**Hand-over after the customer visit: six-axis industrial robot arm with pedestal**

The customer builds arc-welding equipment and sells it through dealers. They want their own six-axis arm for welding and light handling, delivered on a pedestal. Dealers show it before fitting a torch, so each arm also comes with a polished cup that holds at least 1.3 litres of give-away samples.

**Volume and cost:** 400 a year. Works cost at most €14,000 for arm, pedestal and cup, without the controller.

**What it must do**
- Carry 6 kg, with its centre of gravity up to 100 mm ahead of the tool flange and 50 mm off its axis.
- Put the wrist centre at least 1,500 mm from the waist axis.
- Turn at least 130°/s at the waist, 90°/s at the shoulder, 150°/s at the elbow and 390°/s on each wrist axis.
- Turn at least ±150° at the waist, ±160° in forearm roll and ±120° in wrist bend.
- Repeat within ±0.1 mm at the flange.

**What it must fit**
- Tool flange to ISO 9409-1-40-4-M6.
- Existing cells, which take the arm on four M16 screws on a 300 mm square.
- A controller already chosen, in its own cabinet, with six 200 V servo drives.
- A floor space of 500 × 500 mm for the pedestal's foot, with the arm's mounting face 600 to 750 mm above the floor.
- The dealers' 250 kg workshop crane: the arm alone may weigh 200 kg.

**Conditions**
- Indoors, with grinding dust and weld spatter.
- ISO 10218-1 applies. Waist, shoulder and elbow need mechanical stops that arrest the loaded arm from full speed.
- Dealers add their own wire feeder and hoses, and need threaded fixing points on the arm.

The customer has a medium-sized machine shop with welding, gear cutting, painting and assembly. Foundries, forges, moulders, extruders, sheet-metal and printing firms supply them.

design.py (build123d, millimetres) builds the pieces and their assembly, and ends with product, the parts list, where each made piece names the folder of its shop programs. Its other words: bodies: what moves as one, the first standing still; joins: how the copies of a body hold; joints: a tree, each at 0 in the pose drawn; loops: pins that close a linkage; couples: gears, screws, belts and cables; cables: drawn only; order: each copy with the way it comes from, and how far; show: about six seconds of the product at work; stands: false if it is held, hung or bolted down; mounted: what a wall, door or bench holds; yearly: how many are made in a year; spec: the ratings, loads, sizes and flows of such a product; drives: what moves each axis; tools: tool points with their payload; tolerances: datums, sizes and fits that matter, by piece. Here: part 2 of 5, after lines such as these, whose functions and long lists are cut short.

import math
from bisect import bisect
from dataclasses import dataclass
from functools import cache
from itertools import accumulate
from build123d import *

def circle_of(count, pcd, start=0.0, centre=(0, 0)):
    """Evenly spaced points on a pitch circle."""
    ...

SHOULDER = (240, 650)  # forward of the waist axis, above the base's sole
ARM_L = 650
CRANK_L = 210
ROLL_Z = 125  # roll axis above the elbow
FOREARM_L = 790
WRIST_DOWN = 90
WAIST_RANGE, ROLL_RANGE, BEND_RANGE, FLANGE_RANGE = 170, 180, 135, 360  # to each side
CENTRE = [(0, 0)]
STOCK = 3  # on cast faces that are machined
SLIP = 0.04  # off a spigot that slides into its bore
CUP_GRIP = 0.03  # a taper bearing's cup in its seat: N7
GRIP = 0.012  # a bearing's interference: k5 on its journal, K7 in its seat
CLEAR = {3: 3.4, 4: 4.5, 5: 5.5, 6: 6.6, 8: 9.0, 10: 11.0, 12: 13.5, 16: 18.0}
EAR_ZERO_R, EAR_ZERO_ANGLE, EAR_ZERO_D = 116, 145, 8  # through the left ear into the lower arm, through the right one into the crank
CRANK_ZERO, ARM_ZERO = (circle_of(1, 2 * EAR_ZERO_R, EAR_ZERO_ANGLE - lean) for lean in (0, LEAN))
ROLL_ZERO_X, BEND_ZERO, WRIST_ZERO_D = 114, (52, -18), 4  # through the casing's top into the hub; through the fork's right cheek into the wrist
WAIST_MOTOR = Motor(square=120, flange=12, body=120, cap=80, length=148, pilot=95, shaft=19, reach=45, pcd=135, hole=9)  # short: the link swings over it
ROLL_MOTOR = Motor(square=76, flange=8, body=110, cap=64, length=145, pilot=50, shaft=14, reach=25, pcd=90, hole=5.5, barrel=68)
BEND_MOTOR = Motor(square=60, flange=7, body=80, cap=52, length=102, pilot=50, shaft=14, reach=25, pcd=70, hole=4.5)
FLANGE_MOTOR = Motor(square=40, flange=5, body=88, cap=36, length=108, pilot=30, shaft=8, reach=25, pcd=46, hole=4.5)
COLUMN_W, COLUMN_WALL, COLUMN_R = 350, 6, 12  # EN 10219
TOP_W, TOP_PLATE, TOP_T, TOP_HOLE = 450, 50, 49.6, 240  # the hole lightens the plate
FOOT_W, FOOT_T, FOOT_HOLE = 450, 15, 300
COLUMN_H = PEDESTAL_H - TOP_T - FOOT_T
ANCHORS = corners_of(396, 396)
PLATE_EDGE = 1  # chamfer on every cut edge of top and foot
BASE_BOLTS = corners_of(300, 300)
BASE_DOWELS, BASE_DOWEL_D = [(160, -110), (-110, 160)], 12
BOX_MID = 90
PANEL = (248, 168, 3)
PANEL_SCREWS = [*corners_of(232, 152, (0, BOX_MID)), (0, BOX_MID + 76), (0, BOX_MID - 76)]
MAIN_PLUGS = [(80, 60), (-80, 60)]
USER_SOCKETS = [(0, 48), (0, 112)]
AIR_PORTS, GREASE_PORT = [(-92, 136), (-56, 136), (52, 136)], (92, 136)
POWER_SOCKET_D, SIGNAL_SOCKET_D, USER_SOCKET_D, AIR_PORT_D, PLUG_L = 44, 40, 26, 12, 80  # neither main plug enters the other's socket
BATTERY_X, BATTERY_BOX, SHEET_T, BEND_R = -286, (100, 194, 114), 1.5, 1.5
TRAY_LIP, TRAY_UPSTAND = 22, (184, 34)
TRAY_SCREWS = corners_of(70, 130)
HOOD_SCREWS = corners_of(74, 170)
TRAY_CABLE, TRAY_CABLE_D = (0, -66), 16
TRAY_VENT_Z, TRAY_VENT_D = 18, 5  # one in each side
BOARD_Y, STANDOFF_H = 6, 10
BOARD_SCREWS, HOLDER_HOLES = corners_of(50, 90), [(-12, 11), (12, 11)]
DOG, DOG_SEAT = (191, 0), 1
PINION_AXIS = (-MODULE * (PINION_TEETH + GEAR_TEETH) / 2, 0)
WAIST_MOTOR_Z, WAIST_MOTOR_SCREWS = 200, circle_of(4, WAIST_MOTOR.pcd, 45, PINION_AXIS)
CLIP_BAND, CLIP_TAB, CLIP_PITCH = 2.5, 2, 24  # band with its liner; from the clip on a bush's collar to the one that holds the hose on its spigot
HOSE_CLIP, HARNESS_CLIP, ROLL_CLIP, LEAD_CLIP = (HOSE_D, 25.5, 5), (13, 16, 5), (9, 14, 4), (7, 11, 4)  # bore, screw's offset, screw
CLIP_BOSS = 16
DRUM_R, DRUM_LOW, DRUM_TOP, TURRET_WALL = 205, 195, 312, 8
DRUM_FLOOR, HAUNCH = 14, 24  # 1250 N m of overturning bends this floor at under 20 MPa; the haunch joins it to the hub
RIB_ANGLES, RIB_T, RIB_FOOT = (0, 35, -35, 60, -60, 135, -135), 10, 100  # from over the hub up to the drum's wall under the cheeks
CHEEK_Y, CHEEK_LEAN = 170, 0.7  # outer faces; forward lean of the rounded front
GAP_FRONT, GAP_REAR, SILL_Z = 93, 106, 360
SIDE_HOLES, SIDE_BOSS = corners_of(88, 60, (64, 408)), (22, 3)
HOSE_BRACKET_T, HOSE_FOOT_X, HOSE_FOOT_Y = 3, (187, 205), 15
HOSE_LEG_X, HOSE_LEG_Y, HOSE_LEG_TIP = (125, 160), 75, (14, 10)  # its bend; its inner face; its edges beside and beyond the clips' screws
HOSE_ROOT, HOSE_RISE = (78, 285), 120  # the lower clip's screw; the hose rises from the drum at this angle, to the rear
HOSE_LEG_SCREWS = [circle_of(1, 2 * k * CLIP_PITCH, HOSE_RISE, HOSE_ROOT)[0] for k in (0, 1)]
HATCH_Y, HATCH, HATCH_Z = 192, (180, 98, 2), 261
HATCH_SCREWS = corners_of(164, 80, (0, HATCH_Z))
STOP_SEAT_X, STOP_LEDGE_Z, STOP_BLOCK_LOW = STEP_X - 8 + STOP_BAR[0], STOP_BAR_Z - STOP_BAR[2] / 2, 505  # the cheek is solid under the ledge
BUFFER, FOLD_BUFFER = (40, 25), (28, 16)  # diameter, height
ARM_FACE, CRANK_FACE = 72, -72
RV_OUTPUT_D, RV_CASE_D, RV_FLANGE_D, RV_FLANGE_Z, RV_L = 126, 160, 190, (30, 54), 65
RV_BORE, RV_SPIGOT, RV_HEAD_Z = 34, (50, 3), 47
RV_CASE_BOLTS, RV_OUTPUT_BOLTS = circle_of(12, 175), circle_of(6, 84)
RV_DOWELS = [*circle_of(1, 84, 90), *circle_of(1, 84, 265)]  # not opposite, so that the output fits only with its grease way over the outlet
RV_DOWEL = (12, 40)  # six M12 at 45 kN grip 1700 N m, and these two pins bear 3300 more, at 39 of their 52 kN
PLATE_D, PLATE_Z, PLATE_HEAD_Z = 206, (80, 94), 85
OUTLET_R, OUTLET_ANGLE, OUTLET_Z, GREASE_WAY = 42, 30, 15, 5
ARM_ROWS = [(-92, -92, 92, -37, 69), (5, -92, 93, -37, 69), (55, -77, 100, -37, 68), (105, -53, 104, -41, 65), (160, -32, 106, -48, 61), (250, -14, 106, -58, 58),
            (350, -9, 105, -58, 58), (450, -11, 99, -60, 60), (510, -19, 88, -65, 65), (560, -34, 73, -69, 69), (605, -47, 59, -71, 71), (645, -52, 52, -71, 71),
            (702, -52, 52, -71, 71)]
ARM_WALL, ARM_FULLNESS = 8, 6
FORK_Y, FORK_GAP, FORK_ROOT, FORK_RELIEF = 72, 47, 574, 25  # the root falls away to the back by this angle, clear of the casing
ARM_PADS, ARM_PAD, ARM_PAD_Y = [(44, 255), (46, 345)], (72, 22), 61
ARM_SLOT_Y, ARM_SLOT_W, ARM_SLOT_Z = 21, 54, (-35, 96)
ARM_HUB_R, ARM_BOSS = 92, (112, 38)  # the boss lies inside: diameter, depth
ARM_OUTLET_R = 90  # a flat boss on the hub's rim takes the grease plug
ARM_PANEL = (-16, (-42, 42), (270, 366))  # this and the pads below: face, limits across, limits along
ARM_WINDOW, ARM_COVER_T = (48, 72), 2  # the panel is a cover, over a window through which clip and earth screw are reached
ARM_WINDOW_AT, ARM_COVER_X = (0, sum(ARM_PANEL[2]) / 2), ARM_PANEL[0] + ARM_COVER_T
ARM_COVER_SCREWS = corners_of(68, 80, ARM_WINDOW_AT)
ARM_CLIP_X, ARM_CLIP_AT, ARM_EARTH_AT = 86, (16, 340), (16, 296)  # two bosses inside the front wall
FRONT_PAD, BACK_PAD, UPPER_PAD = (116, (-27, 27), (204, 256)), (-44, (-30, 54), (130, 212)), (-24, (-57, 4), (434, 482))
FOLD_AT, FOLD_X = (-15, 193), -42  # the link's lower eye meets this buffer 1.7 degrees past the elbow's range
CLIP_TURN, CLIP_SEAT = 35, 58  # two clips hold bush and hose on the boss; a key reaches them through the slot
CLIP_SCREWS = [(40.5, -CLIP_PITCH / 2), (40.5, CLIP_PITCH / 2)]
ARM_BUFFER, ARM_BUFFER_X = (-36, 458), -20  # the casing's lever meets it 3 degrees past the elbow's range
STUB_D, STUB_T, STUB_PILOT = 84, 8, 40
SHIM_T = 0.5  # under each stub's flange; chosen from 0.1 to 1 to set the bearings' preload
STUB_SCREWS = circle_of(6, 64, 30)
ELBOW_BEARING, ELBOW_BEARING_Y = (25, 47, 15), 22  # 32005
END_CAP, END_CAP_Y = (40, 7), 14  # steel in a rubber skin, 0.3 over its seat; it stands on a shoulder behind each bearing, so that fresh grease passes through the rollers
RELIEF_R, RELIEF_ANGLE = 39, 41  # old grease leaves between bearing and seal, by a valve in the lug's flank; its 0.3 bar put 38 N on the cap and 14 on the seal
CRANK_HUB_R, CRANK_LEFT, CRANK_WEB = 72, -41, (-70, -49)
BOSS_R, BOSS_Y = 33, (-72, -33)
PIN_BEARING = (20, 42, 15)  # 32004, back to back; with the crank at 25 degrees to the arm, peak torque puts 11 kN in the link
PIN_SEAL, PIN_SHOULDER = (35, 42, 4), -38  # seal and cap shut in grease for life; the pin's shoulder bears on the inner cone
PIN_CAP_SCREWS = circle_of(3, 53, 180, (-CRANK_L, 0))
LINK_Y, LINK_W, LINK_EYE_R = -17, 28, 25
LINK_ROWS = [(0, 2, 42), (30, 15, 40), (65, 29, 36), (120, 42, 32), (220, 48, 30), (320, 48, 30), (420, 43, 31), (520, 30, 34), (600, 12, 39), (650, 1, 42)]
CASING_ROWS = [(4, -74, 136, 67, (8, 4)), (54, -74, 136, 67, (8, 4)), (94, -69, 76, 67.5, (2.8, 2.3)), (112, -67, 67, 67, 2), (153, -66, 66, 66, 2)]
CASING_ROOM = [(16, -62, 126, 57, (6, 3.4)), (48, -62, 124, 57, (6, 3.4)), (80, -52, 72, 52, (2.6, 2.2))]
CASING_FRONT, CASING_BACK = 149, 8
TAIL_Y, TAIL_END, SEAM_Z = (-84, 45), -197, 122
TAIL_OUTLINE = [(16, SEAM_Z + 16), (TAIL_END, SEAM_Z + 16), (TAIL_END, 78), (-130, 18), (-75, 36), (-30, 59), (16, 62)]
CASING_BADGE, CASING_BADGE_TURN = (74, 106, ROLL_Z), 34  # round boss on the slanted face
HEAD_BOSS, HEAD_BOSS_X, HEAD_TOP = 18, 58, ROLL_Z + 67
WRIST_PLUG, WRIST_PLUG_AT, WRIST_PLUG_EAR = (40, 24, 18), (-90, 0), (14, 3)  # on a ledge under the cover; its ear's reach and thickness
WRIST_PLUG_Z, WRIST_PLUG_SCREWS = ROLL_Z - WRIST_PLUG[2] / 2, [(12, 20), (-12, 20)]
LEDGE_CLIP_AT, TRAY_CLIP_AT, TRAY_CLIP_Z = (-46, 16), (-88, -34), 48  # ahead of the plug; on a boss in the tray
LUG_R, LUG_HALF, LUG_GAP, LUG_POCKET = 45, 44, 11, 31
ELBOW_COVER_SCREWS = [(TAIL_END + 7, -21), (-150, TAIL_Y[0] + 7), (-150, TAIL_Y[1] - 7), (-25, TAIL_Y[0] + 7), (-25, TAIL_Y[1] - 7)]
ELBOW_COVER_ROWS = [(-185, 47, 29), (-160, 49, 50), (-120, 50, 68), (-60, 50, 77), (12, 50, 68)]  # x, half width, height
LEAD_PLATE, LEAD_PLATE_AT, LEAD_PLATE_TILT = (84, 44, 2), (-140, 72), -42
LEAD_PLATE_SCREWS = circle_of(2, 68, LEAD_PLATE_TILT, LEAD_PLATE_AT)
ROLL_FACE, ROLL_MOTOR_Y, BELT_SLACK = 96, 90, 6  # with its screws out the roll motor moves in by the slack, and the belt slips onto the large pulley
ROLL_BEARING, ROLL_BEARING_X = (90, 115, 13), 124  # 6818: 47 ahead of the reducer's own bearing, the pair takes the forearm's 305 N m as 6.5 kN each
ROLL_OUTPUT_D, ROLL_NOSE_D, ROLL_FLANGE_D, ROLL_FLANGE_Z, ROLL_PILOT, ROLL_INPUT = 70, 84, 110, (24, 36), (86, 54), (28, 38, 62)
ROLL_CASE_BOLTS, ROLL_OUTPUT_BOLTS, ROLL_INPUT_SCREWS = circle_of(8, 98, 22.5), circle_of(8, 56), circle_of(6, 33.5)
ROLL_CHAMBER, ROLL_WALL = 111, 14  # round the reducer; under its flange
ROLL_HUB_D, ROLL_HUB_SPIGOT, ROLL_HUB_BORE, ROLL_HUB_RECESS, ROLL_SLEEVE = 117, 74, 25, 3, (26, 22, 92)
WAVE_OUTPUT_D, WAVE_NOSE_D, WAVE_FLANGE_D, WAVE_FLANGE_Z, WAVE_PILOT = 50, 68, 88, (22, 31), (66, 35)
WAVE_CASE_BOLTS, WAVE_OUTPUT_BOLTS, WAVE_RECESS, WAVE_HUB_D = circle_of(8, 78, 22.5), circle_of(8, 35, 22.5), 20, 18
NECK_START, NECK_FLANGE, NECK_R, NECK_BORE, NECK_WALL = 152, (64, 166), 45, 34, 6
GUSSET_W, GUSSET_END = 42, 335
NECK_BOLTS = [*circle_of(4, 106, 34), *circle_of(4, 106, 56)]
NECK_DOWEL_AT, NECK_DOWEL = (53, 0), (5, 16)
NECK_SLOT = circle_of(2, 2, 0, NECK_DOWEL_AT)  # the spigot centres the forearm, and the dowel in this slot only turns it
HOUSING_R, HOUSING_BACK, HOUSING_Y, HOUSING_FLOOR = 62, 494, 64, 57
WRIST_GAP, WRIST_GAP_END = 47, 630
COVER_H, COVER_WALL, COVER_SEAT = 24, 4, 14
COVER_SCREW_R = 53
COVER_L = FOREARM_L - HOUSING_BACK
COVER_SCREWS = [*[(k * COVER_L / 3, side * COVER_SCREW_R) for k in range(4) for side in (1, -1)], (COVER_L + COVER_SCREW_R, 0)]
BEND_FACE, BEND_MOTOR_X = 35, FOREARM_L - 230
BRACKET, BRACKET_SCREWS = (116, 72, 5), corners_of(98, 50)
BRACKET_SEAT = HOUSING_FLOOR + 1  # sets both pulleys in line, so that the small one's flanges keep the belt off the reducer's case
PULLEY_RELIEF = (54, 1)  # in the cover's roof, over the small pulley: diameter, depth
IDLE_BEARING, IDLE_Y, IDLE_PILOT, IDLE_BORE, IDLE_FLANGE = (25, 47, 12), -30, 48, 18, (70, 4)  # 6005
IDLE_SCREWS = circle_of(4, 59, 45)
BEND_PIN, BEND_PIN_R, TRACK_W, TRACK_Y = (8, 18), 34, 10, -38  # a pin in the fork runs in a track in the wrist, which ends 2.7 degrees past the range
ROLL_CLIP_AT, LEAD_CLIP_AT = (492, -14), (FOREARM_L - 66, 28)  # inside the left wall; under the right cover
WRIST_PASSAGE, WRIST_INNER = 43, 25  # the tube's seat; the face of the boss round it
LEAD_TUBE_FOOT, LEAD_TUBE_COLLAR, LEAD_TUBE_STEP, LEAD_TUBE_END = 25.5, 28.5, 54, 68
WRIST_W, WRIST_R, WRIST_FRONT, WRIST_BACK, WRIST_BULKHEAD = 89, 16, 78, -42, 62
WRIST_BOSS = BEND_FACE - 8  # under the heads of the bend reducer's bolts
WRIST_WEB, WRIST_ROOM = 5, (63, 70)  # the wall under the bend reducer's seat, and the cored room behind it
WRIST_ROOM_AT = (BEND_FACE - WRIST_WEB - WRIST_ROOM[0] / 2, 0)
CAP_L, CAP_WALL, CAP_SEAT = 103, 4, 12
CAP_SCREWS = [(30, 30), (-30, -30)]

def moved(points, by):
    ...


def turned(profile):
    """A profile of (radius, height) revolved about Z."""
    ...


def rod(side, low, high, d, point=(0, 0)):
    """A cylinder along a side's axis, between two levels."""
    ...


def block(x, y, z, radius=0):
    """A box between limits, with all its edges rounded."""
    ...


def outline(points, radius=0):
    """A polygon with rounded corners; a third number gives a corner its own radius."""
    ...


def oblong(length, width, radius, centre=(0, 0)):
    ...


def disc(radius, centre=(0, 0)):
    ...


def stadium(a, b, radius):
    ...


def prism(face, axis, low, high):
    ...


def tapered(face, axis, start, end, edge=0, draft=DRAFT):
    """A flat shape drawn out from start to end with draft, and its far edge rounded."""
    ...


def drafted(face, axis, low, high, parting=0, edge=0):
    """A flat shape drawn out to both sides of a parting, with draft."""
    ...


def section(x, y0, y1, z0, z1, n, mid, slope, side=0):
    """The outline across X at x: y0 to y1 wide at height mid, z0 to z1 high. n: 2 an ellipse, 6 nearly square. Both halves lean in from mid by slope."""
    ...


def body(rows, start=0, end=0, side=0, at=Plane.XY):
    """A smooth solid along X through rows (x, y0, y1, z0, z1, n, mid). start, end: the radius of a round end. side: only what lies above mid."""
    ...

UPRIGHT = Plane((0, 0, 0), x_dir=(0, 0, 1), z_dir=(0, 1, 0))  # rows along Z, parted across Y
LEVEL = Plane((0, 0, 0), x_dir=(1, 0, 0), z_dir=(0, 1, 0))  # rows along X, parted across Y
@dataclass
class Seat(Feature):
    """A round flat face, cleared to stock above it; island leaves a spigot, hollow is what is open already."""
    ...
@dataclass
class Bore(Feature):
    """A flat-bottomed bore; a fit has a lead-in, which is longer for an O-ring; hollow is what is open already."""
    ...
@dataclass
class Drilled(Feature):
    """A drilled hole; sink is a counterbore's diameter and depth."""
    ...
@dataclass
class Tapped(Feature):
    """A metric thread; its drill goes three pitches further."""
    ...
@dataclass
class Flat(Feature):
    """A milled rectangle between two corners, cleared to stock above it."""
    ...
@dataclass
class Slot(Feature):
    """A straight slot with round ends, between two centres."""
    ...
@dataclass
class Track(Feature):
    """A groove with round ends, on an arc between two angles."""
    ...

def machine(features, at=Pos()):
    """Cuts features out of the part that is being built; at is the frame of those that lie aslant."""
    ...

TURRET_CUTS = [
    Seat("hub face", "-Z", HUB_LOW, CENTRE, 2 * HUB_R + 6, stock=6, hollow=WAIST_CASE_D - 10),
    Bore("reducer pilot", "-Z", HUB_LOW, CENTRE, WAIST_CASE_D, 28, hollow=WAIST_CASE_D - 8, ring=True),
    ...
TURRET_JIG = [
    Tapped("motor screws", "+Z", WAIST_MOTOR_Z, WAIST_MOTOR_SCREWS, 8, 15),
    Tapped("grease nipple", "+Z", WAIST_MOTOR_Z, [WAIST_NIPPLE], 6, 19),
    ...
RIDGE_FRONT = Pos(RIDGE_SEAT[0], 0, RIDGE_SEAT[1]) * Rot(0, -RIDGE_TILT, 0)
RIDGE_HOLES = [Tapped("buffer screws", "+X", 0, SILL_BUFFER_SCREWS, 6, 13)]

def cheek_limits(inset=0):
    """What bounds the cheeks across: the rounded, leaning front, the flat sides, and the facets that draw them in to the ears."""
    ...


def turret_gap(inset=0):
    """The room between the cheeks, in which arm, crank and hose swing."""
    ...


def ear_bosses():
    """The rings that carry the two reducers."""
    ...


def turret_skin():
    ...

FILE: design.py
@cache
def turret_room():
    """The gap, the hollow cheeks and drum, the gear chamber and the cored bores."""
    wall, floor = TURRET_WALL, DRUM_LOW + DRUM_FLOOR
    with BuildPart() as hollow:
        add(prism(outline([(187, 290), (301, 546), (270, 560), (140, 600), (112, 572), (60, 572), (60, 517), (-96, 346), (-96, 290)], 8), "Y", -170, 170))
        for limit in cheek_limits(wall + 1):
            add(limit, mode=Mode.INTERSECT)
        add(turret_gap(wall), mode=Mode.SUBTRACT)
        add([rod("Y", -200, 200, PLATE_D, SHOULDER), *(rod("Y", way * 142, way * 200, PLATE_D + 18, SHOULDER) for way in (1, -1))], mode=Mode.SUBTRACT)
        add(prism(oblong(160, 160, 12, (STOP_SEAT_X - 53, STOP_BLOCK_LOW + 80)), "Y", GAP_FRONT, CHEEK_Y), mode=Mode.SUBTRACT)
        add([rod("Y", way * (CHEEK_Y - 20), way * 200, SIDE_BOSS[0], p) for p in SIDE_HOLES for way in (1, -1)], mode=Mode.SUBTRACT)
    with BuildPart() as drum:
        add(rod("Z", floor, DRUM_TOP - wall + 1, 2 * (DRUM_R - wall)))
        add(block((-210, 210), (-HATCH_Y + 15, HATCH_Y - 15), (190, 320)), mode=Mode.INTERSECT)
        fillet(drum.edges(), 6)
        add(prism(oblong(200, 136, 14, (-56, 0)), "Z", WAIST_MOTOR_Z + STOCK, floor + 1))
        rib = prism(outline([(RIB_FOOT, floor - 1), (DRUM_R, floor - 1), (DRUM_R, DRUM_TOP - 2 * wall)]), "Y", -RIB_T / 2, RIB_T / 2)
        add([rod("Z", DRUM_LOW, DRUM_LOW + 50, 36, DOG), *(Rot(0, 0, angle) * rib for angle in RIB_ANGLES)], mode=Mode.SUBTRACT)
    with BuildPart() as room:
        add(turret_gap())
        add(ear_bosses(), mode=Mode.SUBTRACT)
        add([drum.part, *hollow.part.solids()])
        add(prism(oblong(320, 166, 24, (-4, 0)), "Z", 290, DRUM_TOP + 8))
        add(prism(oblong(140, 62, 12, (0, HATCH_Z)), "Y", -212, 212))
        add(rod("Y", CRANK_FACE - 40, ARM_FACE + 40, RV_CASE_D - 2 * STOCK, SHOULDER))
        for face, way in ((ARM_FACE, 1), (CRANK_FACE, -1)):
            add(rod("Y", face + way * (RV_FLANGE_Z[0] + STOCK), way * 185, RV_FLANGE_D - 2 * STOCK, SHOULDER))
        add(turned([(0, 105), (88, 105), (88, 142), (113, 142), (119, 148), (119, 178), (113, 184), (0, 184)]))
        add([rod("Z", 170, 215, WAIST_MOTOR.pilot - 2 * STOCK, PINION_AXIS), rod("Z", 170, 215, 42)])
        add([rod("Z", 176, 190, 18, p) for p in WAIST_MOTOR_SCREWS if p[0] > PINION_AXIS[0]], mode=Mode.SUBTRACT)  # keep these holes out of the grease
    return room.part


def make_turret():
    with BuildPart() as turret:
        add(turret_skin())
        add(turret_room(), mode=Mode.SUBTRACT)
        machine(TURRET_CUTS + TURRET_JIG)
        machine(RIDGE_HOLES, RIDGE_FRONT)
    return turret.part


# ================================================================ lower arm, crank and link
def stub_cuts(side, way):
    face = way * (FORK_Y - SHIM_T)
    return [
        Seat("stub face", side, face, [(0, ARM_L)], STUB_D + 10, stock=7 if way > 0 else 4, hollow=STUB_PILOT - 8),
        Bore("stub bore", side, face, [(0, ARM_L)], STUB_PILOT, FORK_Y - FORK_GAP + 0.5, hollow=STUB_PILOT - 8),
        Tapped("stub screws", side, face, moved(STUB_SCREWS, (0, ARM_L)), 6, 14),
    ]


def output_cuts(side, face, depth):
    """Where arm or crank meets its reducer: the bolts' threads, the dowels' holes and the way out for grease."""
    facing = lambda points: [(x, -y if face > 0 else y) for x, y in points]
    return [
        Tapped("reducer bolts", side, face, RV_OUTPUT_BOLTS, 12, depth),
        Drilled("dowel holes", side, face, facing(RV_DOWELS), RV_DOWEL[0], RV_DOWEL[1] / 2 + 2, reamed=True),
        Drilled("grease way", side, face, facing(circle_of(1, 2 * OUTLET_R, OUTLET_ANGLE)), GREASE_WAY, OUTLET_Z + 3),
    ]


def outlet_holes(y, rim):
    """From a hub's rim in to its grease way."""
    return [Tapped("grease plug", "+X", rim, [(y, 0)], 6, 12), Drilled("grease outlet", "+X", rim, [(y, 0)], GREASE_WAY - 1, rim - OUTLET_R)]


ARM_CUTS = [
    Seat("top of the spigot", "+Y", ARM_FACE + RV_SPIGOT[1], CENTRE, RV_SPIGOT[0] + 12),
    Seat("reducer face", "+Y", ARM_FACE, CENTRE, RV_OUTPUT_D + 16, stock=8, island=RV_SPIGOT[0] - SLIP),
    *output_cuts("+Y", ARM_FACE, 26),
    Drilled("zeroing hole", "+Y", ARM_FACE, ARM_ZERO, EAR_ZERO_D, 12, reamed=True),
    *[Flat("equipment pad", "+Y", ARM_PAD_Y, [(x - 44, z - 16), (x + 44, z + 16)]) for x, z in ARM_PADS],
    Tapped("equipment holes", "+Y", ARM_PAD_Y, [(x + k, z) for x, z in ARM_PADS for k in (-25, 25)], 6, 15),
    *stub_cuts("+Y", 1),
    *stub_cuts("-Y", -1),
    *[Flat("buffer seat", "-Y", y + d / 2 + 1, [(x - 26, z - d / 2 - 12), (x, z + d / 2 + 16)], stock=y + d / 2 + 64)
      for (y, z), x, (d, _) in ((ARM_BUFFER, ARM_BUFFER_X, BUFFER), (FOLD_AT, FOLD_X, FOLD_BUFFER))],
    Flat("cover seat", "-Y", ARM_PANEL[1][1] + 2, [(ARM_COVER_X - 22, ARM_PANEL[2][0] - 11), (ARM_COVER_X, ARM_PANEL[2][1] + 11)], stock=2 * ARM_PANEL[1][1] + 4),
]
ARM_JIG = [
    Tapped("buffer", "-X", ARM_BUFFER_X, [ARM_BUFFER], 8, 22),
    Tapped("fold buffer", "-X", FOLD_X, [FOLD_AT], 8, 15),
    Tapped("cover screws", "-X", ARM_COVER_X, ARM_COVER_SCREWS, 4, 14),
    Tapped("harness clip and earth screw", "-X", ARM_CLIP_X, [ARM_CLIP_AT, ARM_EARTH_AT], 5, 10),
]
CLIP_SLANT, CLIP_HOLES = Rot(0, -CLIP_TURN, 0), [Tapped("hose clips", "+X", CLIP_SEAT, CLIP_SCREWS, HOSE_CLIP[2], 10)]
ARM_OUTLET_SLANT, ARM_OUTLET = Rot(0, OUTLET_ANGLE, 0), outlet_holes(ARM_FACE - OUTLET_Z, ARM_OUTLET_R)


def arm_pad(face, across, along):
    """A cast pad on the arm's front or back."""
    root = 85 if face > 0 else 5
    return drafted(outline([(face, along[0], 4), (face, along[1], 4), (root, along[1] + 4), (root, along[0] - 4)]), "Y", *across)


@cache
def arm_skin():
    rows = [(*row, ARM_FULLNESS, 0) for row in ARM_ROWS]
    with BuildPart() as skin:
        add(body(rows, start=ARM_HUB_R, end=52, at=UPRIGHT))
        add(tapered(disc(RV_OUTPUT_D / 2 + 5), "Y", 55, ARM_FACE + STOCK, draft=3))
        add(tapered(disc(RV_SPIGOT[0] / 2 + STOCK), "Y", ARM_FACE, ARM_FACE + RV_SPIGOT[1] + STOCK, draft=3))
        add([tapered(disc(STUB_D / 2 + 3, (0, ARM_L)), "Y", way * 52, way * FORK_Y + stock, draft=3) for way, stock in ((1, 2 * STOCK), (-1, SHIM_T - STOCK))])
        add([tapered(oblong(ARM_PAD[0] + 2, ARM_PAD[1] + 2, 6, p), "Y", 51, ARM_PAD_Y + 2, draft=5) for p in ARM_PADS])
        add([arm_pad(*pad) for pad in (ARM_PANEL, FRONT_PAD, BACK_PAD, UPPER_PAD)])
        add(tapered(disc(10, ARM_ZERO[0]), "Y", 50, ARM_FACE, draft=3))
        add(ARM_OUTLET_SLANT * tapered(oblong(24, 16, 3, (ARM_OUTLET_R - 12, 0)), "Y", 30, ARM_FACE - OUTLET_Z + 8))
    return skin.part


@cache
def arm_room():
    """The hollow, the fork's gap, the hose slot in front, the window behind and the two core holes."""
    wall = ARM_WALL
    most = lambda z: 52 - (z - 510) / 8
    rows = [(z + wall * (z < 0), back + wall, front - wall, max(right + wall, -most(z)), min(left - wall, most(z)), 5, 0) for z, back, front, right, left in ARM_ROWS[:-2]]
    with BuildPart() as room:
        add(body(rows, start=ARM_HUB_R - wall, at=UPRIGHT))
        add(prism(oblong(2 * FORK_GAP, 140, 14, (0, FORK_ROOT + 70)), "X", -62, 84))
        add(Pos(0, 0, FORK_ROOT) * Rot(0, -FORK_RELIEF, 0) * prism(oblong(2 * FORK_GAP - 1, 40, 12, (0, 20)), "X", -60, 0))
        add(prism(stadium(*((ARM_SLOT_Y, z) for z in ARM_SLOT_Z), ARM_SLOT_W / 2), "X", 58, 110))
        add(prism(stadium((ARM_SLOT_Y, 62), (ARM_SLOT_Y, 92), ARM_SLOT_W / 2), "X", -96, -20))
        add([rod("Y", -45, -10, 70), rod("Y", -100, 100, STUB_PILOT - 2 * STOCK, (0, ARM_L))])
        add(rod("Y", ARM_FACE - ARM_BOSS[1], ARM_FACE, ARM_BOSS[0]), mode=Mode.SUBTRACT)  # the bolts end blind in this boss, which holds the grease
        add(prism(oblong(*ARM_WINDOW, 8, ARM_WINDOW_AT), "X", ARM_PANEL[0] - 4, 10))
        add([rod("X", ARM_CLIP_X, ARM_CLIP_X + 2 * wall, CLIP_BOSS, p) for p in (ARM_CLIP_AT, ARM_EARTH_AT)], mode=Mode.SUBTRACT)
        face, (_, left), (low, high) = BACK_PAD
        add(block((face + wall + 2, 0), (0, left - wall - 2), (low + wall, high - wall), 5))
        add(CLIP_SLANT * block((40, CLIP_SEAT), (32, ARM_FACE), (CLIP_SCREWS[0][1] - 9, CLIP_SCREWS[1][1] + 9)), mode=Mode.SUBTRACT)
        add(ARM_OUTLET_SLANT * block((40, ARM_HUB_R), (ARM_FACE - OUTLET_Z - 7, ARM_FACE), (-7, 7)), mode=Mode.SUBTRACT)
    return room.part


def make_lower_arm():
    with BuildPart() as arm:
        add(arm_skin())
        add(arm_room(), mode=Mode.SUBTRACT)
        machine(ARM_CUTS + ARM_JIG)
        machine(CLIP_HOLES, CLIP_SLANT)
        machine(ARM_OUTLET, ARM_OUTLET_SLANT)
    return arm.part


def boss_cuts():
    """The seats of a link pin's two bearings, alike on crank and elbow casing."""
    pin, (_, outside, width) = [(-CRANK_L, 0)], PIN_BEARING
    return [
        Seat("boss, cap side", "-Y", BOSS_Y[0], pin, 2 * BOSS_R + 6, stock=8),
        Bore("pin passage", "-Y", BOSS_Y[0], pin, outside - 6, BOSS_Y[1] - BOSS_Y[0] + 5, fit=False),
        Bore("outer bearing seat", "-Y", BOSS_Y[0], pin, outside - CUP_GRIP, width, hollow=outside - 6),
        Tapped("cap screws", "-Y", BOSS_Y[0], PIN_CAP_SCREWS, 4, 10),
        Seat("boss, link side", "+Y", BOSS_Y[1], pin, 2 * BOSS_R + 2, hollow=outside - 8),
        Bore("inner bearing seat", "+Y", BOSS_Y[1], pin, outside - CUP_GRIP, BOSS_Y[1] - PIN_SHOULDER + width, hollow=outside - 6),
    ]


CRANK_CUTS = [
    Seat("top of the spigot", "-Y", CRANK_FACE - RV_SPIGOT[1], CENTRE, RV_SPIGOT[0] + 12),
    Seat("reducer face", "-Y", CRANK_FACE, CENTRE, 2 * CRANK_HUB_R + 6, stock=8, island=RV_SPIGOT[0] - SLIP),
    *output_cuts("-Y", CRANK_FACE, 21),
    Drilled("zeroing hole", "-Y", CRANK_WEB[0], CRANK_ZERO, EAR_ZERO_D, 12, reamed=True),
    *boss_cuts(),
]
CRANK_PARTING = -57
CRANK_OUTLET_SLANT, CRANK_OUTLET = Rot(0, -OUTLET_ANGLE, 0), outlet_holes(CRANK_FACE + OUTLET_Z, CRANK_HUB_R)


@cache
def crank_skin():
    with BuildPart() as skin:
        x, z = CRANK_ZERO[0]
        lobe = [(x + 22, 39, 8), (x + 9, z + 11, 9), (x - 9, z + 11, 9), (x - 26, 34, 12)]
        add(drafted(outline([(0, 46), *lobe, (-CRANK_L, 25), (-CRANK_L, -25), (0, -46)]), "Y", *CRANK_WEB, CRANK_PARTING, edge=4))
        add(drafted(disc(CRANK_HUB_R), "Y", CRANK_FACE - STOCK, CRANK_LEFT, CRANK_PARTING, edge=2))
        add(drafted(disc(BOSS_R, (-CRANK_L, 0)), "Y", BOSS_Y[0] - STOCK, BOSS_Y[1] + STOCK, CRANK_PARTING))
        add(tapered(disc(RV_SPIGOT[0] / 2 + STOCK), "Y", CRANK_FACE, CRANK_FACE - RV_SPIGOT[1] - STOCK, draft=3))
        web = outline([(-82, 27), (-168, 18), (-168, -18), (-82, -27)], 12)
        add([tapered(web, "Y", y + way, y - 2 * way, edge=2, draft=8) for y, way in zip(CRANK_WEB, (-1, 1))], mode=Mode.SUBTRACT)
        add(tapered(disc(28), "Y", CRANK_LEFT + 1, CRANK_PARTING + 1, edge=5, draft=8), mode=Mode.SUBTRACT)
    return skin.part


def make_crank():
    with BuildPart() as crank:
        add(crank_skin())
        machine(CRANK_CUTS)
        machine(CRANK_OUTLET, CRANK_OUTLET_SLANT)
    return crank.part


LINK_EYES = [(0, 0), (0, ARM_L)]
LINK_BORES = [Drilled("pin bores", "+Y", LINK_W / 2 + 2, LINK_EYES, PIN_BEARING[0], LINK_W + 6, reamed=True)]
LINK_CUTS = [Seat("eyes", side, way * LINK_W / 2, LINK_EYES, 2 * LINK_EYE_R + 4, island=14) for side, way in (("+Y", 1), ("-Y", -1))]


@cache
def link_skin():
    half = LINK_W / 2 - 1
    with BuildPart() as skin:
        add(body([(z, -bow - depth / 2, -bow + depth / 2, -half, half, 4, 0) for z, bow, depth in LINK_ROWS], at=UPRIGHT))
        add([drafted(disc(LINK_EYE_R, p), "Y", -LINK_W / 2 - 2, LINK_W / 2 + 2) for p in LINK_EYES])
    return skin.part


def make_link():
    with BuildPart() as link:
        add(link_skin())
        machine(LINK_BORES + LINK_CUTS)
    return link.part


# ================================================================ elbow casing
ROLL_AXIS, ROLL_MOTOR_AT = (0, ROLL_Z), (ROLL_MOTOR_Y, ROLL_Z)
ROLL_SEAT = ROLL_FACE - ROLL_FLANGE_Z[1]
ROLL_BEARING_END = ROLL_BEARING_X + ROLL_BEARING[2]


def lug_cuts(side, way):
    return [
        Seat("lug face", side, way * (LUG_HALF - 1), CENTRE, 64, hollow=ELBOW_BEARING[1] - 15),
        Bore("end cap seat", side, way * (LUG_HALF - 1), CENTRE, END_CAP[0], LUG_HALF - 1 - END_CAP_Y, hollow=ELBOW_BEARING[1] - 15, fit=False),
        Bore("elbow bearing seat", side, way * (LUG_HALF - 1), CENTRE, ELBOW_BEARING[1] - CUP_GRIP, LUG_HALF - 1 - ELBOW_BEARING_Y, hollow=END_CAP[0]),
    ]


CASING_CUTS = [
    Seat("front face", "+X", CASING_FRONT, [ROLL_AXIS], 140, stock=6, hollow=ROLL_CHAMBER - 10),
    Bore("reducer chamber", "+X", CASING_FRONT, [ROLL_AXIS], ROLL_CHAMBER, CASING_FRONT - ROLL_SEAT, hollow=ROLL_PILOT[0] - 8, fit=False),
    Bore("hub chamber", "+X", CASING_FRONT, [ROLL_AXIS], ROLL_HUB_D + 2, CASING_FRONT - ROLL_BEARING_END, hollow=ROLL_CHAMBER, fit=False),
    Bore("roll bearing seat", "+X", ROLL_BEARING_END, [ROLL_AXIS], ROLL_BEARING[1] - GRIP, ROLL_BEARING[2] + 0.5, hollow=ROLL_CHAMBER),  # deeper than the bearing goes: the reducer locates the hub
    Bore("reducer pilot", "+X", ROLL_SEAT, [ROLL_AXIS], ROLL_PILOT[0], ROLL_WALL + 1, hollow=ROLL_PILOT[0] - 8),
    Flat("cover face", "+Z", SEAM_Z, [(TAIL_END - 12, TAIL_Y[0] - 12), (-12, TAIL_Y[1] + 12)]),
    Flat("back of the head", "+Z", SEAM_Z, [(-30, TAIL_Y[0] - 12), (CASING_BACK, TAIL_Y[1] + 18)], stock=72),
    Tapped("cover screws", "+Z", SEAM_Z, ELBOW_COVER_SCREWS, 5, 10),
    Flat("plug seat", "+Z", WRIST_PLUG_Z, [(WRIST_PLUG_AT[0] - 30, 4), (LEDGE_CLIP_AT[0] + 18, 30)], radius=6),
    Tapped("plug and clip screws", "+Z", WRIST_PLUG_Z, [*moved(WRIST_PLUG_SCREWS, WRIST_PLUG_AT), LEDGE_CLIP_AT], 4, 11),
    Drilled("zeroing hole", "+Z", HEAD_TOP, [(ROLL_ZERO_X, 0)], WRIST_ZERO_D, 16, reamed=True),
    Flat("motor face", "+Y", TAIL_Y[1] + 0.5, [(CASING_BACK - 22, ROLL_Z - 80), (CASING_BACK, ROLL_Z + 80)], stock=96),
    Tapped("lead plate screws", "+Y", TAIL_Y[1], LEAD_PLATE_SCREWS, 4, 10),
    *lug_cuts("+Y", 1),
    *lug_cuts("-Y", -1),
    *boss_cuts(),
]
CASING_JIG = [
    Tapped("reducer bolts", "+X", ROLL_SEAT, moved(ROLL_CASE_BOLTS, ROLL_AXIS), 5, ROLL_WALL + 2),
    Tapped("motor screws", "-X", CASING_BACK, circle_of(4, ROLL_MOTOR.pcd, 45, ROLL_MOTOR_AT), 4, 10),
    Tapped("harness clip", "+Z", TRAY_CLIP_Z, [TRAY_CLIP_AT], HARNESS_CLIP[2], 10),
]
RELIEF_SLANT, RELIEFS = Rot(0, RELIEF_ANGLE, 0), [(way * (ELBOW_BEARING_Y + ELBOW_BEARING[2]), 0) for way in (1, -1)]
RELIEF_HOLES = [Tapped("relief valves", "+X", RELIEF_R, RELIEFS, 6, 7), Drilled("grease outlets", "+X", RELIEF_R, RELIEFS, GREASE_WAY - 1, RELIEF_R - ELBOW_BEARING[1] / 2 + 1)]
LEVER_OUTLINE = [(-CRANK_L - 26, 14), (-CRANK_L + 14, -27), (-118, 24), (-118, 100), (TAIL_END + 3, 108)]


def casing_head(rows):
    return Solid.make_loft([LEVEL * section(x, -ROLL_Z - half, -ROLL_Z + half, right, left, n, 0, 0.03) for x, right, left, half, n in rows], ruled=True)

@cache
def casing_skin():
    with BuildPart() as skin:
        add(casing_head(CASING_ROWS))
        add(drafted(outline([(*p, 0 if p[1] > SEAM_Z or p[0] > 0 else 24) for p in TAIL_OUTLINE]), "Y", *TAIL_Y, edge=6))
        add(drafted(outline([(116, 74, 0), (-110, 74, 0), (-112, 27, 0), (2, -58, LUG_R)]), "Y", -LUG_HALF, LUG_HALF, edge=7))
        add([tapered(disc(31), "Y", way * (LUG_HALF - 1), way * (LUG_HALF - 1 + STOCK), draft=3) for way in (1, -1)])
        add(Pos(CASING_BADGE) * Rot(0, 0, CASING_BADGE_TURN) * Rot(0, 90, 0) * turned([(0, -12), (30, -12), (31, -0.5), (26, 2), (0, 2)]))
        add(tapered(outline(LEVER_OUTLINE, 6), "Y", PIN_SHOULDER - 4, BOSS_Y[0] + 1, edge=3))
        add(tapered(disc(BOSS_R + 1, (-CRANK_L, 0)), "Y", BOSS_Y[1] + STOCK, BOSS_Y[0] - STOCK))
        add(drafted(oblong(HEAD_BOSS, 14, 3, (HEAD_BOSS_X, HEAD_TOP)), "Y", -HEAD_BOSS / 2, HEAD_BOSS / 2, edge=2))
    return skin.part


@cache
def casing_room():
    """Belt chamber, cable tray and the way down between the lugs."""
    inner = [(5, SEAM_Z + 10, 0), (TAIL_END + 14, SEAM_Z + 10, 0), (TAIL_END + 14, 80, 16), (-128, 29, 20), (-77, 45, 20), (-30, 68, 20), (5, 70, 0)]
    channel = outline([(-72, -52), (92, -52), (92, 22), (52, 52), (-10, 52), (-10, 86), (-72, 86)], 12)
    with BuildPart() as belt_room:
        add(casing_head(CASING_ROOM))
        add(block((ROLL_SEAT - ROLL_WALL, CASING_FRONT), (-80, ROLL_CHAMBER / 2 + 8), (0, 2 * ROLL_Z)), mode=Mode.SUBTRACT)
    with BuildPart() as room:
        add(prism(channel, "Y", -LUG_POCKET, LUG_POCKET))
        add([rod("Y", way * LUG_GAP, way * LUG_HALF, 70) for way in (1, -1)], mode=Mode.SUBTRACT)
        add(rod("Y", -70, 70, ELBOW_BEARING[1] - 13))
        add(prism(outline(inner), "Y", TAIL_Y[0] + 13, TAIL_Y[1] - 13))
        add(block((TAIL_END - 8, CASING_BACK - STOCK - 1.5), (TAIL_Y[0] - 6, TAIL_Y[1] + 4), (SEAM_Z + STOCK, SEAM_Z + 30)))
        add(belt_room.part)
        add(prism(oblong(72, 92, 20, (-14, ROLL_Z)), "X", -8, 24))
        add(prism(stadium((ROLL_MOTOR_Y - BELT_SLACK, ROLL_Z), ROLL_MOTOR_AT, 27), "X", -2, 24))
        add(rod("X", ROLL_SEAT - ROLL_WALL - 2, CASING_FRONT, ROLL_PILOT[0] - 2 * STOCK, ROLL_AXIS))
        add(rod("X", ROLL_SEAT + STOCK, CASING_FRONT + 10, ROLL_CHAMBER - 2 * STOCK, ROLL_AXIS))
        add(rod("Y", 10, TAIL_Y[1] + 8, 34, LEAD_PLATE_AT))
        add(block((WRIST_PLUG_AT[0] - 20, LEDGE_CLIP_AT[0] + 8), (10, TAIL_Y[1]), (WRIST_PLUG_Z - 9, WRIST_PLUG_Z + 2), 2), mode=Mode.SUBTRACT)
        add(rod("Z", TRAY_CLIP_Z - 12, TRAY_CLIP_Z, CLIP_BOSS, TRAY_CLIP_AT), mode=Mode.SUBTRACT)
    return room.part


def make_elbow_casing():
    with BuildPart() as casing:
        add(casing_skin())
        add(casing_room(), mode=Mode.SUBTRACT)
        machine(CASING_CUTS + CASING_JIG)
        machine(RELIEF_HOLES, RELIEF_SLANT)
    return casing.part


ELBOW_COVER_FLANGE, ELBOW_COVER_SEAT = 5.5, 4  # as cast; under the screws' heads
ELBOW_COVER_CUTS = [
    Flat("joint face", "-Z", 0, [(TAIL_END - 12, TAIL_Y[0] - 12), (CASING_BACK + 12, TAIL_Y[1] + 12)]),
    Drilled("screw holes", "-Z", 0, ELBOW_COVER_SCREWS, CLEAR[5], ELBOW_COVER_FLANGE + 1),
    Drilled("spot faces", "+Z", ELBOW_COVER_FLANGE, ELBOW_COVER_SCREWS, 10, ELBOW_COVER_FLANGE - ELBOW_COVER_SEAT, flat=True),
]


def elbow_dome(wall=0):
    mid, floor = sum(TAIL_Y) / 2, -6 - wall
    rows = [(x + 1.7 * wall * (x < -180), mid - half + wall, mid + half - wall, floor - 1, high - wall * (1.2 if x < -120 else 1), 4.5, floor) for x, half, high in ELBOW_COVER_ROWS]
    return body(rows, side=1)


@cache
def elbow_cover_skin():
    with BuildPart() as skin:
        add(elbow_dome())
        add(prism(outline([(-190, -9), (-183, -9), (-182.2, 40), (-190, 40)]), "Y", -120, 60), mode=Mode.SUBTRACT)
        add(tapered(oblong(220, TAIL_Y[1] - TAIL_Y[0], 8, (TAIL_END + 110, sum(TAIL_Y) / 2)), "Z", -2, ELBOW_COVER_FLANGE))
        add(prism(outline([(TAIL_END - 1, -2), (CASING_BACK - 0.6, -2), (CASING_BACK - 2.6, 80), (TAIL_END - 1, 80)]), "Y", -120, 60), mode=Mode.INTERSECT)
    return skin.part


@cache
def elbow_cover_room():
    return elbow_dome(COVER_WALL)


def make_elbow_cover():
    with BuildPart() as cover:
        add(elbow_cover_skin())
        add(elbow_cover_room(), mode=Mode.SUBTRACT)
        machine(ELBOW_COVER_CUTS)
    return cover.part


# ================================================================ forearm
WRIST_CENTRE = [(FOREARM_L, 0)]
FORK_ZERO = circle_of(1, 2 * math.hypot(*BEND_ZERO), math.degrees(math.atan2(BEND_ZERO[1], BEND_ZERO[0])) - WRIST_DOWN, WRIST_CENTRE[0])


def housing_cuts(side, way):
    return [
        Flat("cover face", side, way * HOUSING_Y, [(HOUSING_BACK - 74, -74), (FOREARM_L + 74, 74)]),
        Tapped("cover screws", side, way * HOUSING_Y, moved(COVER_SCREWS, (HOUSING_BACK, 0)), 4, 9),
        Seat("wrist seat", side, way * HOUSING_FLOOR, WRIST_CENTRE, WAVE_FLANGE_D + 4, stock=8, hollow=38),
    ]


FOREARM_CUTS = [
    *housing_cuts("+Y", 1),
    Bore("reducer pilot", "+Y", HOUSING_FLOOR, WRIST_CENTRE, WAVE_NOSE_D, HOUSING_FLOOR - WRIST_GAP + 1, hollow=40),
    Tapped("reducer bolts", "+Y", HOUSING_FLOOR, moved(WAVE_CASE_BOLTS, WRIST_CENTRE[0]), 4, 12),
    Flat("bracket seat", "+Y", BRACKET_SEAT, [(BEND_MOTOR_X - 66, -41), (BEND_MOTOR_X + 66, 41)], stock=8, radius=6),
    Tapped("bracket screws", "+Y", BRACKET_SEAT, moved(BRACKET_SCREWS, (BEND_MOTOR_X, 0)), 4, 12),
    Tapped("roll clip", "+Y", HOUSING_FLOOR + 2, [ROLL_CLIP_AT], ROLL_CLIP[2], 13),
    *housing_cuts("-Y", -1),
    Bore("sleeve pilot", "-Y", -HOUSING_FLOOR, WRIST_CENTRE, IDLE_PILOT, HOUSING_FLOOR - WRIST_GAP + 1, hollow=40),
    Tapped("sleeve screws", "-Y", -HOUSING_FLOOR, moved(IDLE_SCREWS, WRIST_CENTRE[0]), 4, 12),
    Drilled("stop pin hole", "-Y", -HOUSING_FLOOR, [(FOREARM_L - BEND_PIN_R, 0)], BEND_PIN[0], HOUSING_FLOOR - WRIST_GAP + 2, reamed=True),
    Drilled("zeroing hole", "-Y", -HOUSING_Y, FORK_ZERO, WRIST_ZERO_D, HOUSING_Y - WRIST_GAP + 2, reamed=True),
    Tapped("lead clip", "-Y", -HOUSING_FLOOR - 2, [LEAD_CLIP_AT], LEAD_CLIP[2], 14),
    Seat("flange face", "-X", NECK_START, CENTRE, 2 * NECK_FLANGE[0] + 8, stock=6, hollow=2 * NECK_BORE - 4),
    Bore("hub pilot", "-X", NECK_START, CENTRE, ROLL_HUB_SPIGOT, 5, hollow=2 * NECK_BORE - 2),
    Drilled("hub bolts", "-X", NECK_START, NECK_BOLTS, CLEAR[5], 16),
    Slot("dowel slot", "-X", NECK_START, NECK_SLOT, NECK_DOWEL[0] + SLIP, 9),
]


def along_x(profile):
    return Rot(0, 90, 0) * turned(profile)


@cache
def forearm_skin():
    r, flange_end = NECK_FLANGE
    with BuildPart() as neck:
        add(along_x([(0, NECK_START - STOCK - 2), (r, NECK_START - STOCK), (r, flange_end + 4), (NECK_R + 0.5, GUSSET_END), (NECK_R + 0.5, 420), (0, 420)]))
        a = GUSSET_W / 2
        with BuildSketch() as scallop:
            add(outline([(a, a + 2), (90, a - 1), (90, 90), (a, 90)]))
            Circle(NECK_R + 1, mode=Mode.SUBTRACT)
            fillet(scallop.vertices().sort_by_distance((0, 0, 0))[:2], 5)
            mirror(about=Plane.XZ)
            mirror(about=Plane.YZ)
        add([prism(face, "X", flange_end, GUSSET_END + 10) for face in scallop.faces()], mode=Mode.SUBTRACT)
    blend = [(385, -44, 44, -44, 44, 2, 0), (420, -46.5, 46.5, -47.5, 47.5, 2.2, 0), (450, -50, 50, -52, 52, 2.8, 0), (490, -56, 56, -55, 55, 4, 0)]
    with BuildPart() as skin:
        add(drafted(stadium((HOUSING_BACK, 0), (FOREARM_L, 0), HOUSING_R + 1), "Y", -HOUSING_Y - STOCK, HOUSING_Y + STOCK))
        add(body(blend, at=LEVEL))
        add(neck.part)
    return skin.part


@cache
def forearm_room():
    """The neck's bore, the motor room, the fork's gap and the trays under the covers."""
    tray = stadium((HOUSING_BACK, 0), (FOREARM_L, 0), COVER_SCREW_R - 6)
    with BuildPart() as room:
        add(along_x([(0, NECK_START - 12), (NECK_BORE, NECK_START - 12), (NECK_BORE, 190), (NECK_R - NECK_WALL, 230), (NECK_R - NECK_WALL, 480), (0, 480)]))
        add(block((462, WRIST_GAP_END - 8), (-WRIST_GAP - 1, WRIST_GAP + 1), (-45, 45), 12))
        add(block((490, WRIST_GAP_END - 8), (-WRIST_GAP, WRIST_GAP), (-54, 54), 10))
        add(prism(oblong(240, 2 * WRIST_GAP, 14, (WRIST_GAP_END + 120, 0)), "Z", -70, 70))
        for way in (1, -1):
            add(prism(tray, "Y", way * (HOUSING_FLOOR + 2), way * 74))
            add(rod("Y", way * 40, way * 70, 42, WRIST_CENTRE[0]))
        add(prism(oblong(BRACKET[0] + 15, BRACKET[1] + 9, 6, (BEND_MOTOR_X, 0)), "Y", HOUSING_FLOOR, BRACKET_SEAT + 2), mode=Mode.SUBTRACT)  # stock on the bracket's seat
        add(prism(oblong(80, 84, 6, (BEND_MOTOR_X, 0)), "Y", 30, 70))
        add(prism(oblong(140, 84, 16, (BEND_MOTOR_X - 15, 0)), "Y", -70, -30))
    return room.part


def make_forearm():
    with BuildPart() as forearm:
        add(forearm_skin())
        add(forearm_room(), mode=Mode.SUBTRACT)
        machine(FOREARM_CUTS)
    return forearm.part


FOREARM_COVER_CUTS = [
    Flat("joint face", "-Z", 0, [(-74, -74), (COVER_L + 74, 74)]),
    Seat("pulley relief", "-Z", COVER_H - COVER_WALL + PULLEY_RELIEF[1], [(BEND_MOTOR_X - HOUSING_BACK, 0)], PULLEY_RELIEF[0], stock=PULLEY_RELIEF[1] + 1),
    Drilled("screw holes", "+Z", COVER_H, COVER_SCREWS, CLEAR[4], COVER_H + 1, sink=(8, COVER_H - COVER_SEAT)),
]


@cache
def forearm_cover_skin():
    return tapered(stadium((0, 0), (COVER_L, 0), HOUSING_R), "Z", -2, COVER_H, edge=12, draft=3)


@cache
def forearm_cover_room():
    with BuildPart() as room:
        add(tapered(stadium((0, 0), (COVER_L, 0), HOUSING_R - COVER_WALL - 1), "Z", -3, COVER_H - COVER_WALL, edge=9, draft=3))
        add([Solid.make_cone(6, 7.5, COVER_H + 4, Plane((*p, -4))) for p in COVER_SCREWS], mode=Mode.SUBTRACT)
    return room.part


def make_forearm_cover():
    with BuildPart() as cover:
        add(forearm_cover_skin())
        add(forearm_cover_room(), mode=Mode.SUBTRACT)
        machine(FOREARM_COVER_CUTS)
    return cover.part


# ================================================================ wrist body and its motor cap
WRIST_SIDE = WRIST_W / 2
WRIST_CUTS = [
    Flat("front face", "+X", WRIST_FRONT, [(-55, -55), (55, 55)]),
    Bore("reducer pilot", "+X", WRIST_FRONT, CENTRE, WAVE_PILOT[0], 5),
    Bore("motor pilot", "+X", WRIST_FRONT - 5, CENTRE, FLANGE_MOTOR.pilot, 14),
    Tapped("reducer bolts", "+X", WRIST_FRONT, WAVE_CASE_BOLTS, 4, 11),
    Tapped("motor screws", "+X", WRIST_FRONT - 5, circle_of(2, FLANGE_MOTOR.pcd, 45), 4, 15),
    Flat("cap face", "-X", WRIST_BACK, [(-55, -55), (55, 55)]),
    Flat("motor seat", "-X", WRIST_BULKHEAD, [(-25, -25), (25, 25)], stock=3),
    Tapped("cap screws", "-X", WRIST_BACK, CAP_SCREWS, 4, 10),
    Seat("bend reducer face", "+Y", BEND_FACE, CENTRE, WAVE_NOSE_D + 3, stock=11, island=WAVE_RECESS - SLIP),
    Seat("top of the spigot", "+Y", BEND_FACE + 3, CENTRE, WAVE_RECESS + 4, stock=8),
    Drilled("bend reducer bolts", "+Y", BEND_FACE, WAVE_OUTPUT_BOLTS, CLEAR[4], 10),
    Bore("bolt passage", "-Y", -WRIST_SIDE, CENTRE, WRIST_PASSAGE - 0.5, WRIST_SIDE - WRIST_INNER + 2, fit=False),
    Seat("bolt seat", "-Y", WRIST_BOSS, CENTRE, WRIST_PASSAGE - 0.7, stock=3),
    Bore("idle bearing seat", "-Y", -WRIST_SIDE + 1.5, CENTRE, IDLE_BEARING[1] - GRIP, WRIST_SIDE - 1.5 - LEAD_TUBE_COLLAR, hollow=WRIST_PASSAGE - 1),  # the bearing stops 0.5 short of the tube's collar: the reducer locates the wrist
    Bore("lead tube seat", "-Y", -LEAD_TUBE_COLLAR, CENTRE, WRIST_PASSAGE, LEAD_TUBE_COLLAR - WRIST_INNER + 2, hollow=WRIST_PASSAGE - 1),
    Seat("idle face", "-Y", -WRIST_SIDE + 1.5, CENTRE, 56, stock=3, hollow=WRIST_PASSAGE - 1),
    Track("stop track", "-Y", -WRIST_SIDE, CENTRE, BEND_PIN_R, (179 - BEND_RANGE, 181 + BEND_RANGE), TRACK_W, WRIST_SIDE + TRACK_Y),
    Drilled("zeroing hole", "-Y", -WRIST_SIDE, [BEND_ZERO], WRIST_ZERO_D, 8, reamed=True),
]
CAP_W = WRIST_W - 5


@cache
def wrist_skin():
    return tapered(oblong(WRIST_W, WRIST_W, WRIST_R), "X", WRIST_FRONT + 2, WRIST_BACK - 2)


@cache
def wrist_room():
    with BuildPart() as room:
        add(prism(oblong(*WRIST_ROOM, 14, WRIST_ROOM_AT), "X", WRIST_BACK - 10, WRIST_BULKHEAD - 2))
        fillet(room.faces().sort_by(Axis.X)[-1].edges(), 3)
        add([rod("Y", WRIST_BOSS - 1.5, 40, 56), rod("Y", -40, -WRIST_INNER, 58)], mode=Mode.SUBTRACT)
        add([rod("X", WRIST_BACK - 12, WRIST_BACK + 18, 13, p) for p in CAP_SCREWS], mode=Mode.SUBTRACT)
    return room.part


def make_wrist_body():
    with BuildPart() as wrist:
        add(wrist_skin())
        add(wrist_room(), mode=Mode.SUBTRACT)
        machine(WRIST_CUTS)
    return wrist.part


CAP_CUTS = [
    Flat("joint face", "-Z", 0, [(-55, -55), (55, 55)]),
    Drilled("screw holes", "-Z", 0, CAP_SCREWS, CLEAR[4], CAP_SEAT + 1),
    Drilled("screw wells", "+Z", CAP_L, CAP_SCREWS, 8, CAP_L - CAP_SEAT, flat=True),
]


@cache
def cap_skin():
    return tapered(oblong(CAP_W, CAP_W, WRIST_R - 2), "Z", -2, CAP_L, edge=9)


@cache
def cap_room():
    inner = CAP_W - 2 * CAP_WALL
    with BuildPart() as room:
        add(tapered(oblong(inner, inner, WRIST_R - 2 - CAP_WALL), "Z", -6, CAP_L - CAP_WALL, edge=5))
        add([rod("Z", -8, CAP_L, 15, p) for p in CAP_SCREWS], mode=Mode.SUBTRACT)
    return room.part


def make_wrist_cap():
    with BuildPart() as cap:
        add(cap_skin())
        add(cap_room(), mode=Mode.SUBTRACT)
        machine(CAP_CUTS)
    return cap.part


# ================================================================ pedestal
TOP_HOLES = [
    Tapped("base bolts", "+Z", TOP_T, BASE_BOLTS, 16, 30),
    Drilled("dowel holes", "+Z", TOP_T, BASE_DOWELS, BASE_DOWEL_D, 20, reamed=True),
]


def make_pedestal_column():
    with BuildPart() as column:
        with BuildSketch():
            RectangleRounded(COLUMN_W, COLUMN_W, COLUMN_R)
            RectangleRounded(COLUMN_W - 2 * COLUMN_WALL, COLUMN_W - 2 * COLUMN_WALL, COLUMN_R - COLUMN_WALL, mode=Mode.SUBTRACT)
        extrude(amount=COLUMN_H)
    return column.part


def plate(face, thickness, holes=()):
    """A flat blank with round holes, given as (points, diameter)."""
    with BuildPart() as blank:
        with BuildSketch():
            add(face)
            for points, d in holes:
                with Locations(*points):
                    Circle(d / 2, mode=Mode.SUBTRACT)
        extrude(amount=thickness, dir=(0, 0, 1))
    return blank.part


def pedestal_top_blank():
    return plate(oblong(TOP_W, TOP_W, 4), TOP_T, [(CENTRE, TOP_HOLE)])


def make_pedestal_top():
    with BuildPart() as top:
        add(pedestal_top_blank())
        chamfer(top.faces().filter_by(Axis.Z).edges(), PLATE_EDGE)
        machine(TOP_HOLES)
    return top.part


def pedestal_foot_blank():
    return plate(oblong(FOOT_W, FOOT_W, 20), FOOT_T, [(CENTRE, FOOT_HOLE), (ANCHORS, CLEAR[16])])


def make_pedestal_foot():
    with BuildPart() as foot:
        add(pedestal_foot_blank())
        chamfer(foot.faces().filter_by(Axis.Z).edges(), PLATE_EDGE)
    return foot.part


# ================================================================ sheet metal
def make_connector_plate():
    with BuildPart() as panel:
        sockets = [(MAIN_PLUGS[:1], POWER_SOCKET_D), (MAIN_PLUGS[1:], SIGNAL_SOCKET_D), (USER_SOCKETS, USER_SOCKET_D), ([*AIR_PORTS, GREASE_PORT], AIR_PORT_D)]
        holes = [(PANEL_SCREWS, CLEAR[5]), *((points, d + 0.4) for points, d in sockets)]
        add(plate(oblong(*PANEL[:2], 5, (0, BOX_MID)), PANEL[2], holes))
    return panel.part


HATCH_OUTLET, HATCH_OUTLET_D = [(0, HATCH_Z)], 22  # for a tool's own lines; plugged until then


def make_turret_hatch():
    return plate(oblong(*HATCH[:2], 6, (0, HATCH_Z)), HATCH[2], [(HATCH_SCREWS, CLEAR[5]), (HATCH_OUTLET, HATCH_OUTLET_D)])


def make_arm_cover():
    _, (right, left), (low, high) = ARM_PANEL
    return plate(oblong(left - right, high - low, 4, ARM_WINDOW_AT), ARM_COVER_T, [(ARM_COVER_SCREWS, CLEAR[4])])


LEAD_HOLE_D = 20


def make_lead_plate():
    return plate(oblong(*LEAD_PLATE[:2], 6), LEAD_PLATE[2], [([(-34, 0), (34, 0)], CLEAR[4]), (CENTRE, LEAD_HOLE_D)])


BRACKET_HOLES = [Tapped("motor screws", "+Z", BRACKET[2], circle_of(4, BEND_MOTOR.pcd, 45), 4, BRACKET[2] + 2)]
BRACKET_SLIDE = 4


def bracket_blank():
    """The bend motor's plate; it slides on its slots to tension the belt."""
    with BuildPart() as bracket:
        add(plate(oblong(*BRACKET[:2], 6), BRACKET[2], [(CENTRE, BEND_MOTOR.pilot + 0.4)]))
        with BuildSketch():
            with Locations(*BRACKET_SCREWS):
                SlotCenterToCenter(BRACKET_SLIDE, CLEAR[4])
        extrude(amount=BRACKET[2], mode=Mode.SUBTRACT)
    return bracket.part


def make_motor_bracket():
    with BuildPart() as bracket:
        add(bracket_blank())
        machine(BRACKET_HOLES)
    return bracket.part


def folded(outside, inside, axis, width):
    """Sheet bent to a section, given by its outer and inner corners; the ends stay square."""
    bend = lambda points, radius: [(*p, radius if 0 < k < len(points) - 1 else 0) for k, p in enumerate(points)]
    return prism(outline(bend(outside, BEND_R + SHEET_T) + bend(inside, BEND_R)[::-1]), axis, -width / 2, width / 2)


CLINCH_HOLE, STANDOFF_HOLE = 5.4, 4.2
TRAY_L, TRAY_H = BATTERY_BOX[0] - 2 * (SHEET_T + BEND_R) - 1, BATTERY_BOX[2] - SHEET_T
TRAY_FLOOR_HOLES = [(TRAY_SCREWS, CLEAR[5]), ([TRAY_CABLE], TRAY_CABLE_D), (moved(BOARD_SCREWS, (0, BOARD_Y)), STANDOFF_HOLE)]


def make_battery_tray():
    y, t, h = BATTERY_BOX[1] / 2, SHEET_T, TRAY_H
    with BuildPart() as tray:
        add(folded([(y - TRAY_LIP, h), (y, h), (y, 0), (-y, 0), (-y, h), (TRAY_LIP - y, h)],
                   [(y - TRAY_LIP, h - t), (y - t, h - t), (y - t, t), (t - y, t), (t - y, h - t), (TRAY_LIP - y, h - t)], "X", TRAY_L))
        x, (width, height) = BATTERY_BOX[0] / 2, TRAY_UPSTAND
        add(folded([(0, 0), (x, 0), (x, height)], [(0, t), (x - t, t), (x - t, height)], "Y", width))
        add([rod("Z", -1, 3, d, p) for points, d in TRAY_FLOOR_HOLES for p in points], mode=Mode.SUBTRACT)
        add([rod("Z", h - 3, h + 1, CLINCH_HOLE, p) for p in HOOD_SCREWS], mode=Mode.SUBTRACT)
        add(rod("Y", -y - 1, y + 1, TRAY_VENT_D, (0, TRAY_VENT_Z)), mode=Mode.SUBTRACT)
    return tray.part


HOOD_REAR, HOOD_FRONT = BATTERY_BOX[2] - 1, BATTERY_BOX[2] - TRAY_UPSTAND[1] - 1


def make_battery_hood():
    """Lies on its top: Z runs down into the box."""
    x, t = BATTERY_BOX[0] / 2, SHEET_T
    with BuildPart() as hood:
        add(folded([(x, HOOD_FRONT), (x, 0), (-x, 0), (-x, HOOD_REAR)], [(x - t, HOOD_FRONT), (x - t, t), (t - x, t), (t - x, HOOD_REAR)], "Y", BATTERY_BOX[1]))
        add([rod("Z", -1, 3, CLEAR[4], p) for p in HOOD_SCREWS], mode=Mode.SUBTRACT)
    return hood.part


HOSE_FOOT_EDGE, HOSE_LEG_TOP = HOSE_LEG_Y - HOSE_BRACKET_T, SILL_Z - HOSE_BRACKET_T  # where the bend begins and ends
HOSE_LEG_HOLES = [Tapped("hose clips", "-Y", HOSE_LEG_Y, HOSE_LEG_SCREWS, HOSE_CLIP[2], HOSE_BRACKET_T + 2)]


def hose_bracket_foot():
    """Its corners from above, from one end of the bend round to the other."""
    (heel, toe), edge, back = HOSE_FOOT_X, HOSE_FOOT_EDGE, HOSE_LEG_X[0]
    return [(HOSE_LEG_X[1], edge, 0), (toe, edge, 3), (toe, HOSE_FOOT_Y, 3), (heel, HOSE_FOOT_Y, 3), (back, edge - 12, 3), (back, edge, 0)]


def hose_bracket_leg():
    """Its corners from the side, likewise; its tip lies along the hose."""
    (back, front), (beside, beyond) = HOSE_LEG_X, HOSE_LEG_TIP
    tip = [(Pos(HOSE_ROOT) * Rot(0, 0, HOSE_RISE) * Pos(along, beside)).position for along in (CLIP_PITCH + beyond, -beyond)]
    return [(back, HOSE_LEG_TOP, 0), (back, HOSE_LEG_TOP - 8, 3), *((p.X, p.Y, 5) for p in tip), (front, HOSE_LEG_TOP - 14, 3), (front, HOSE_LEG_TOP, 0)]
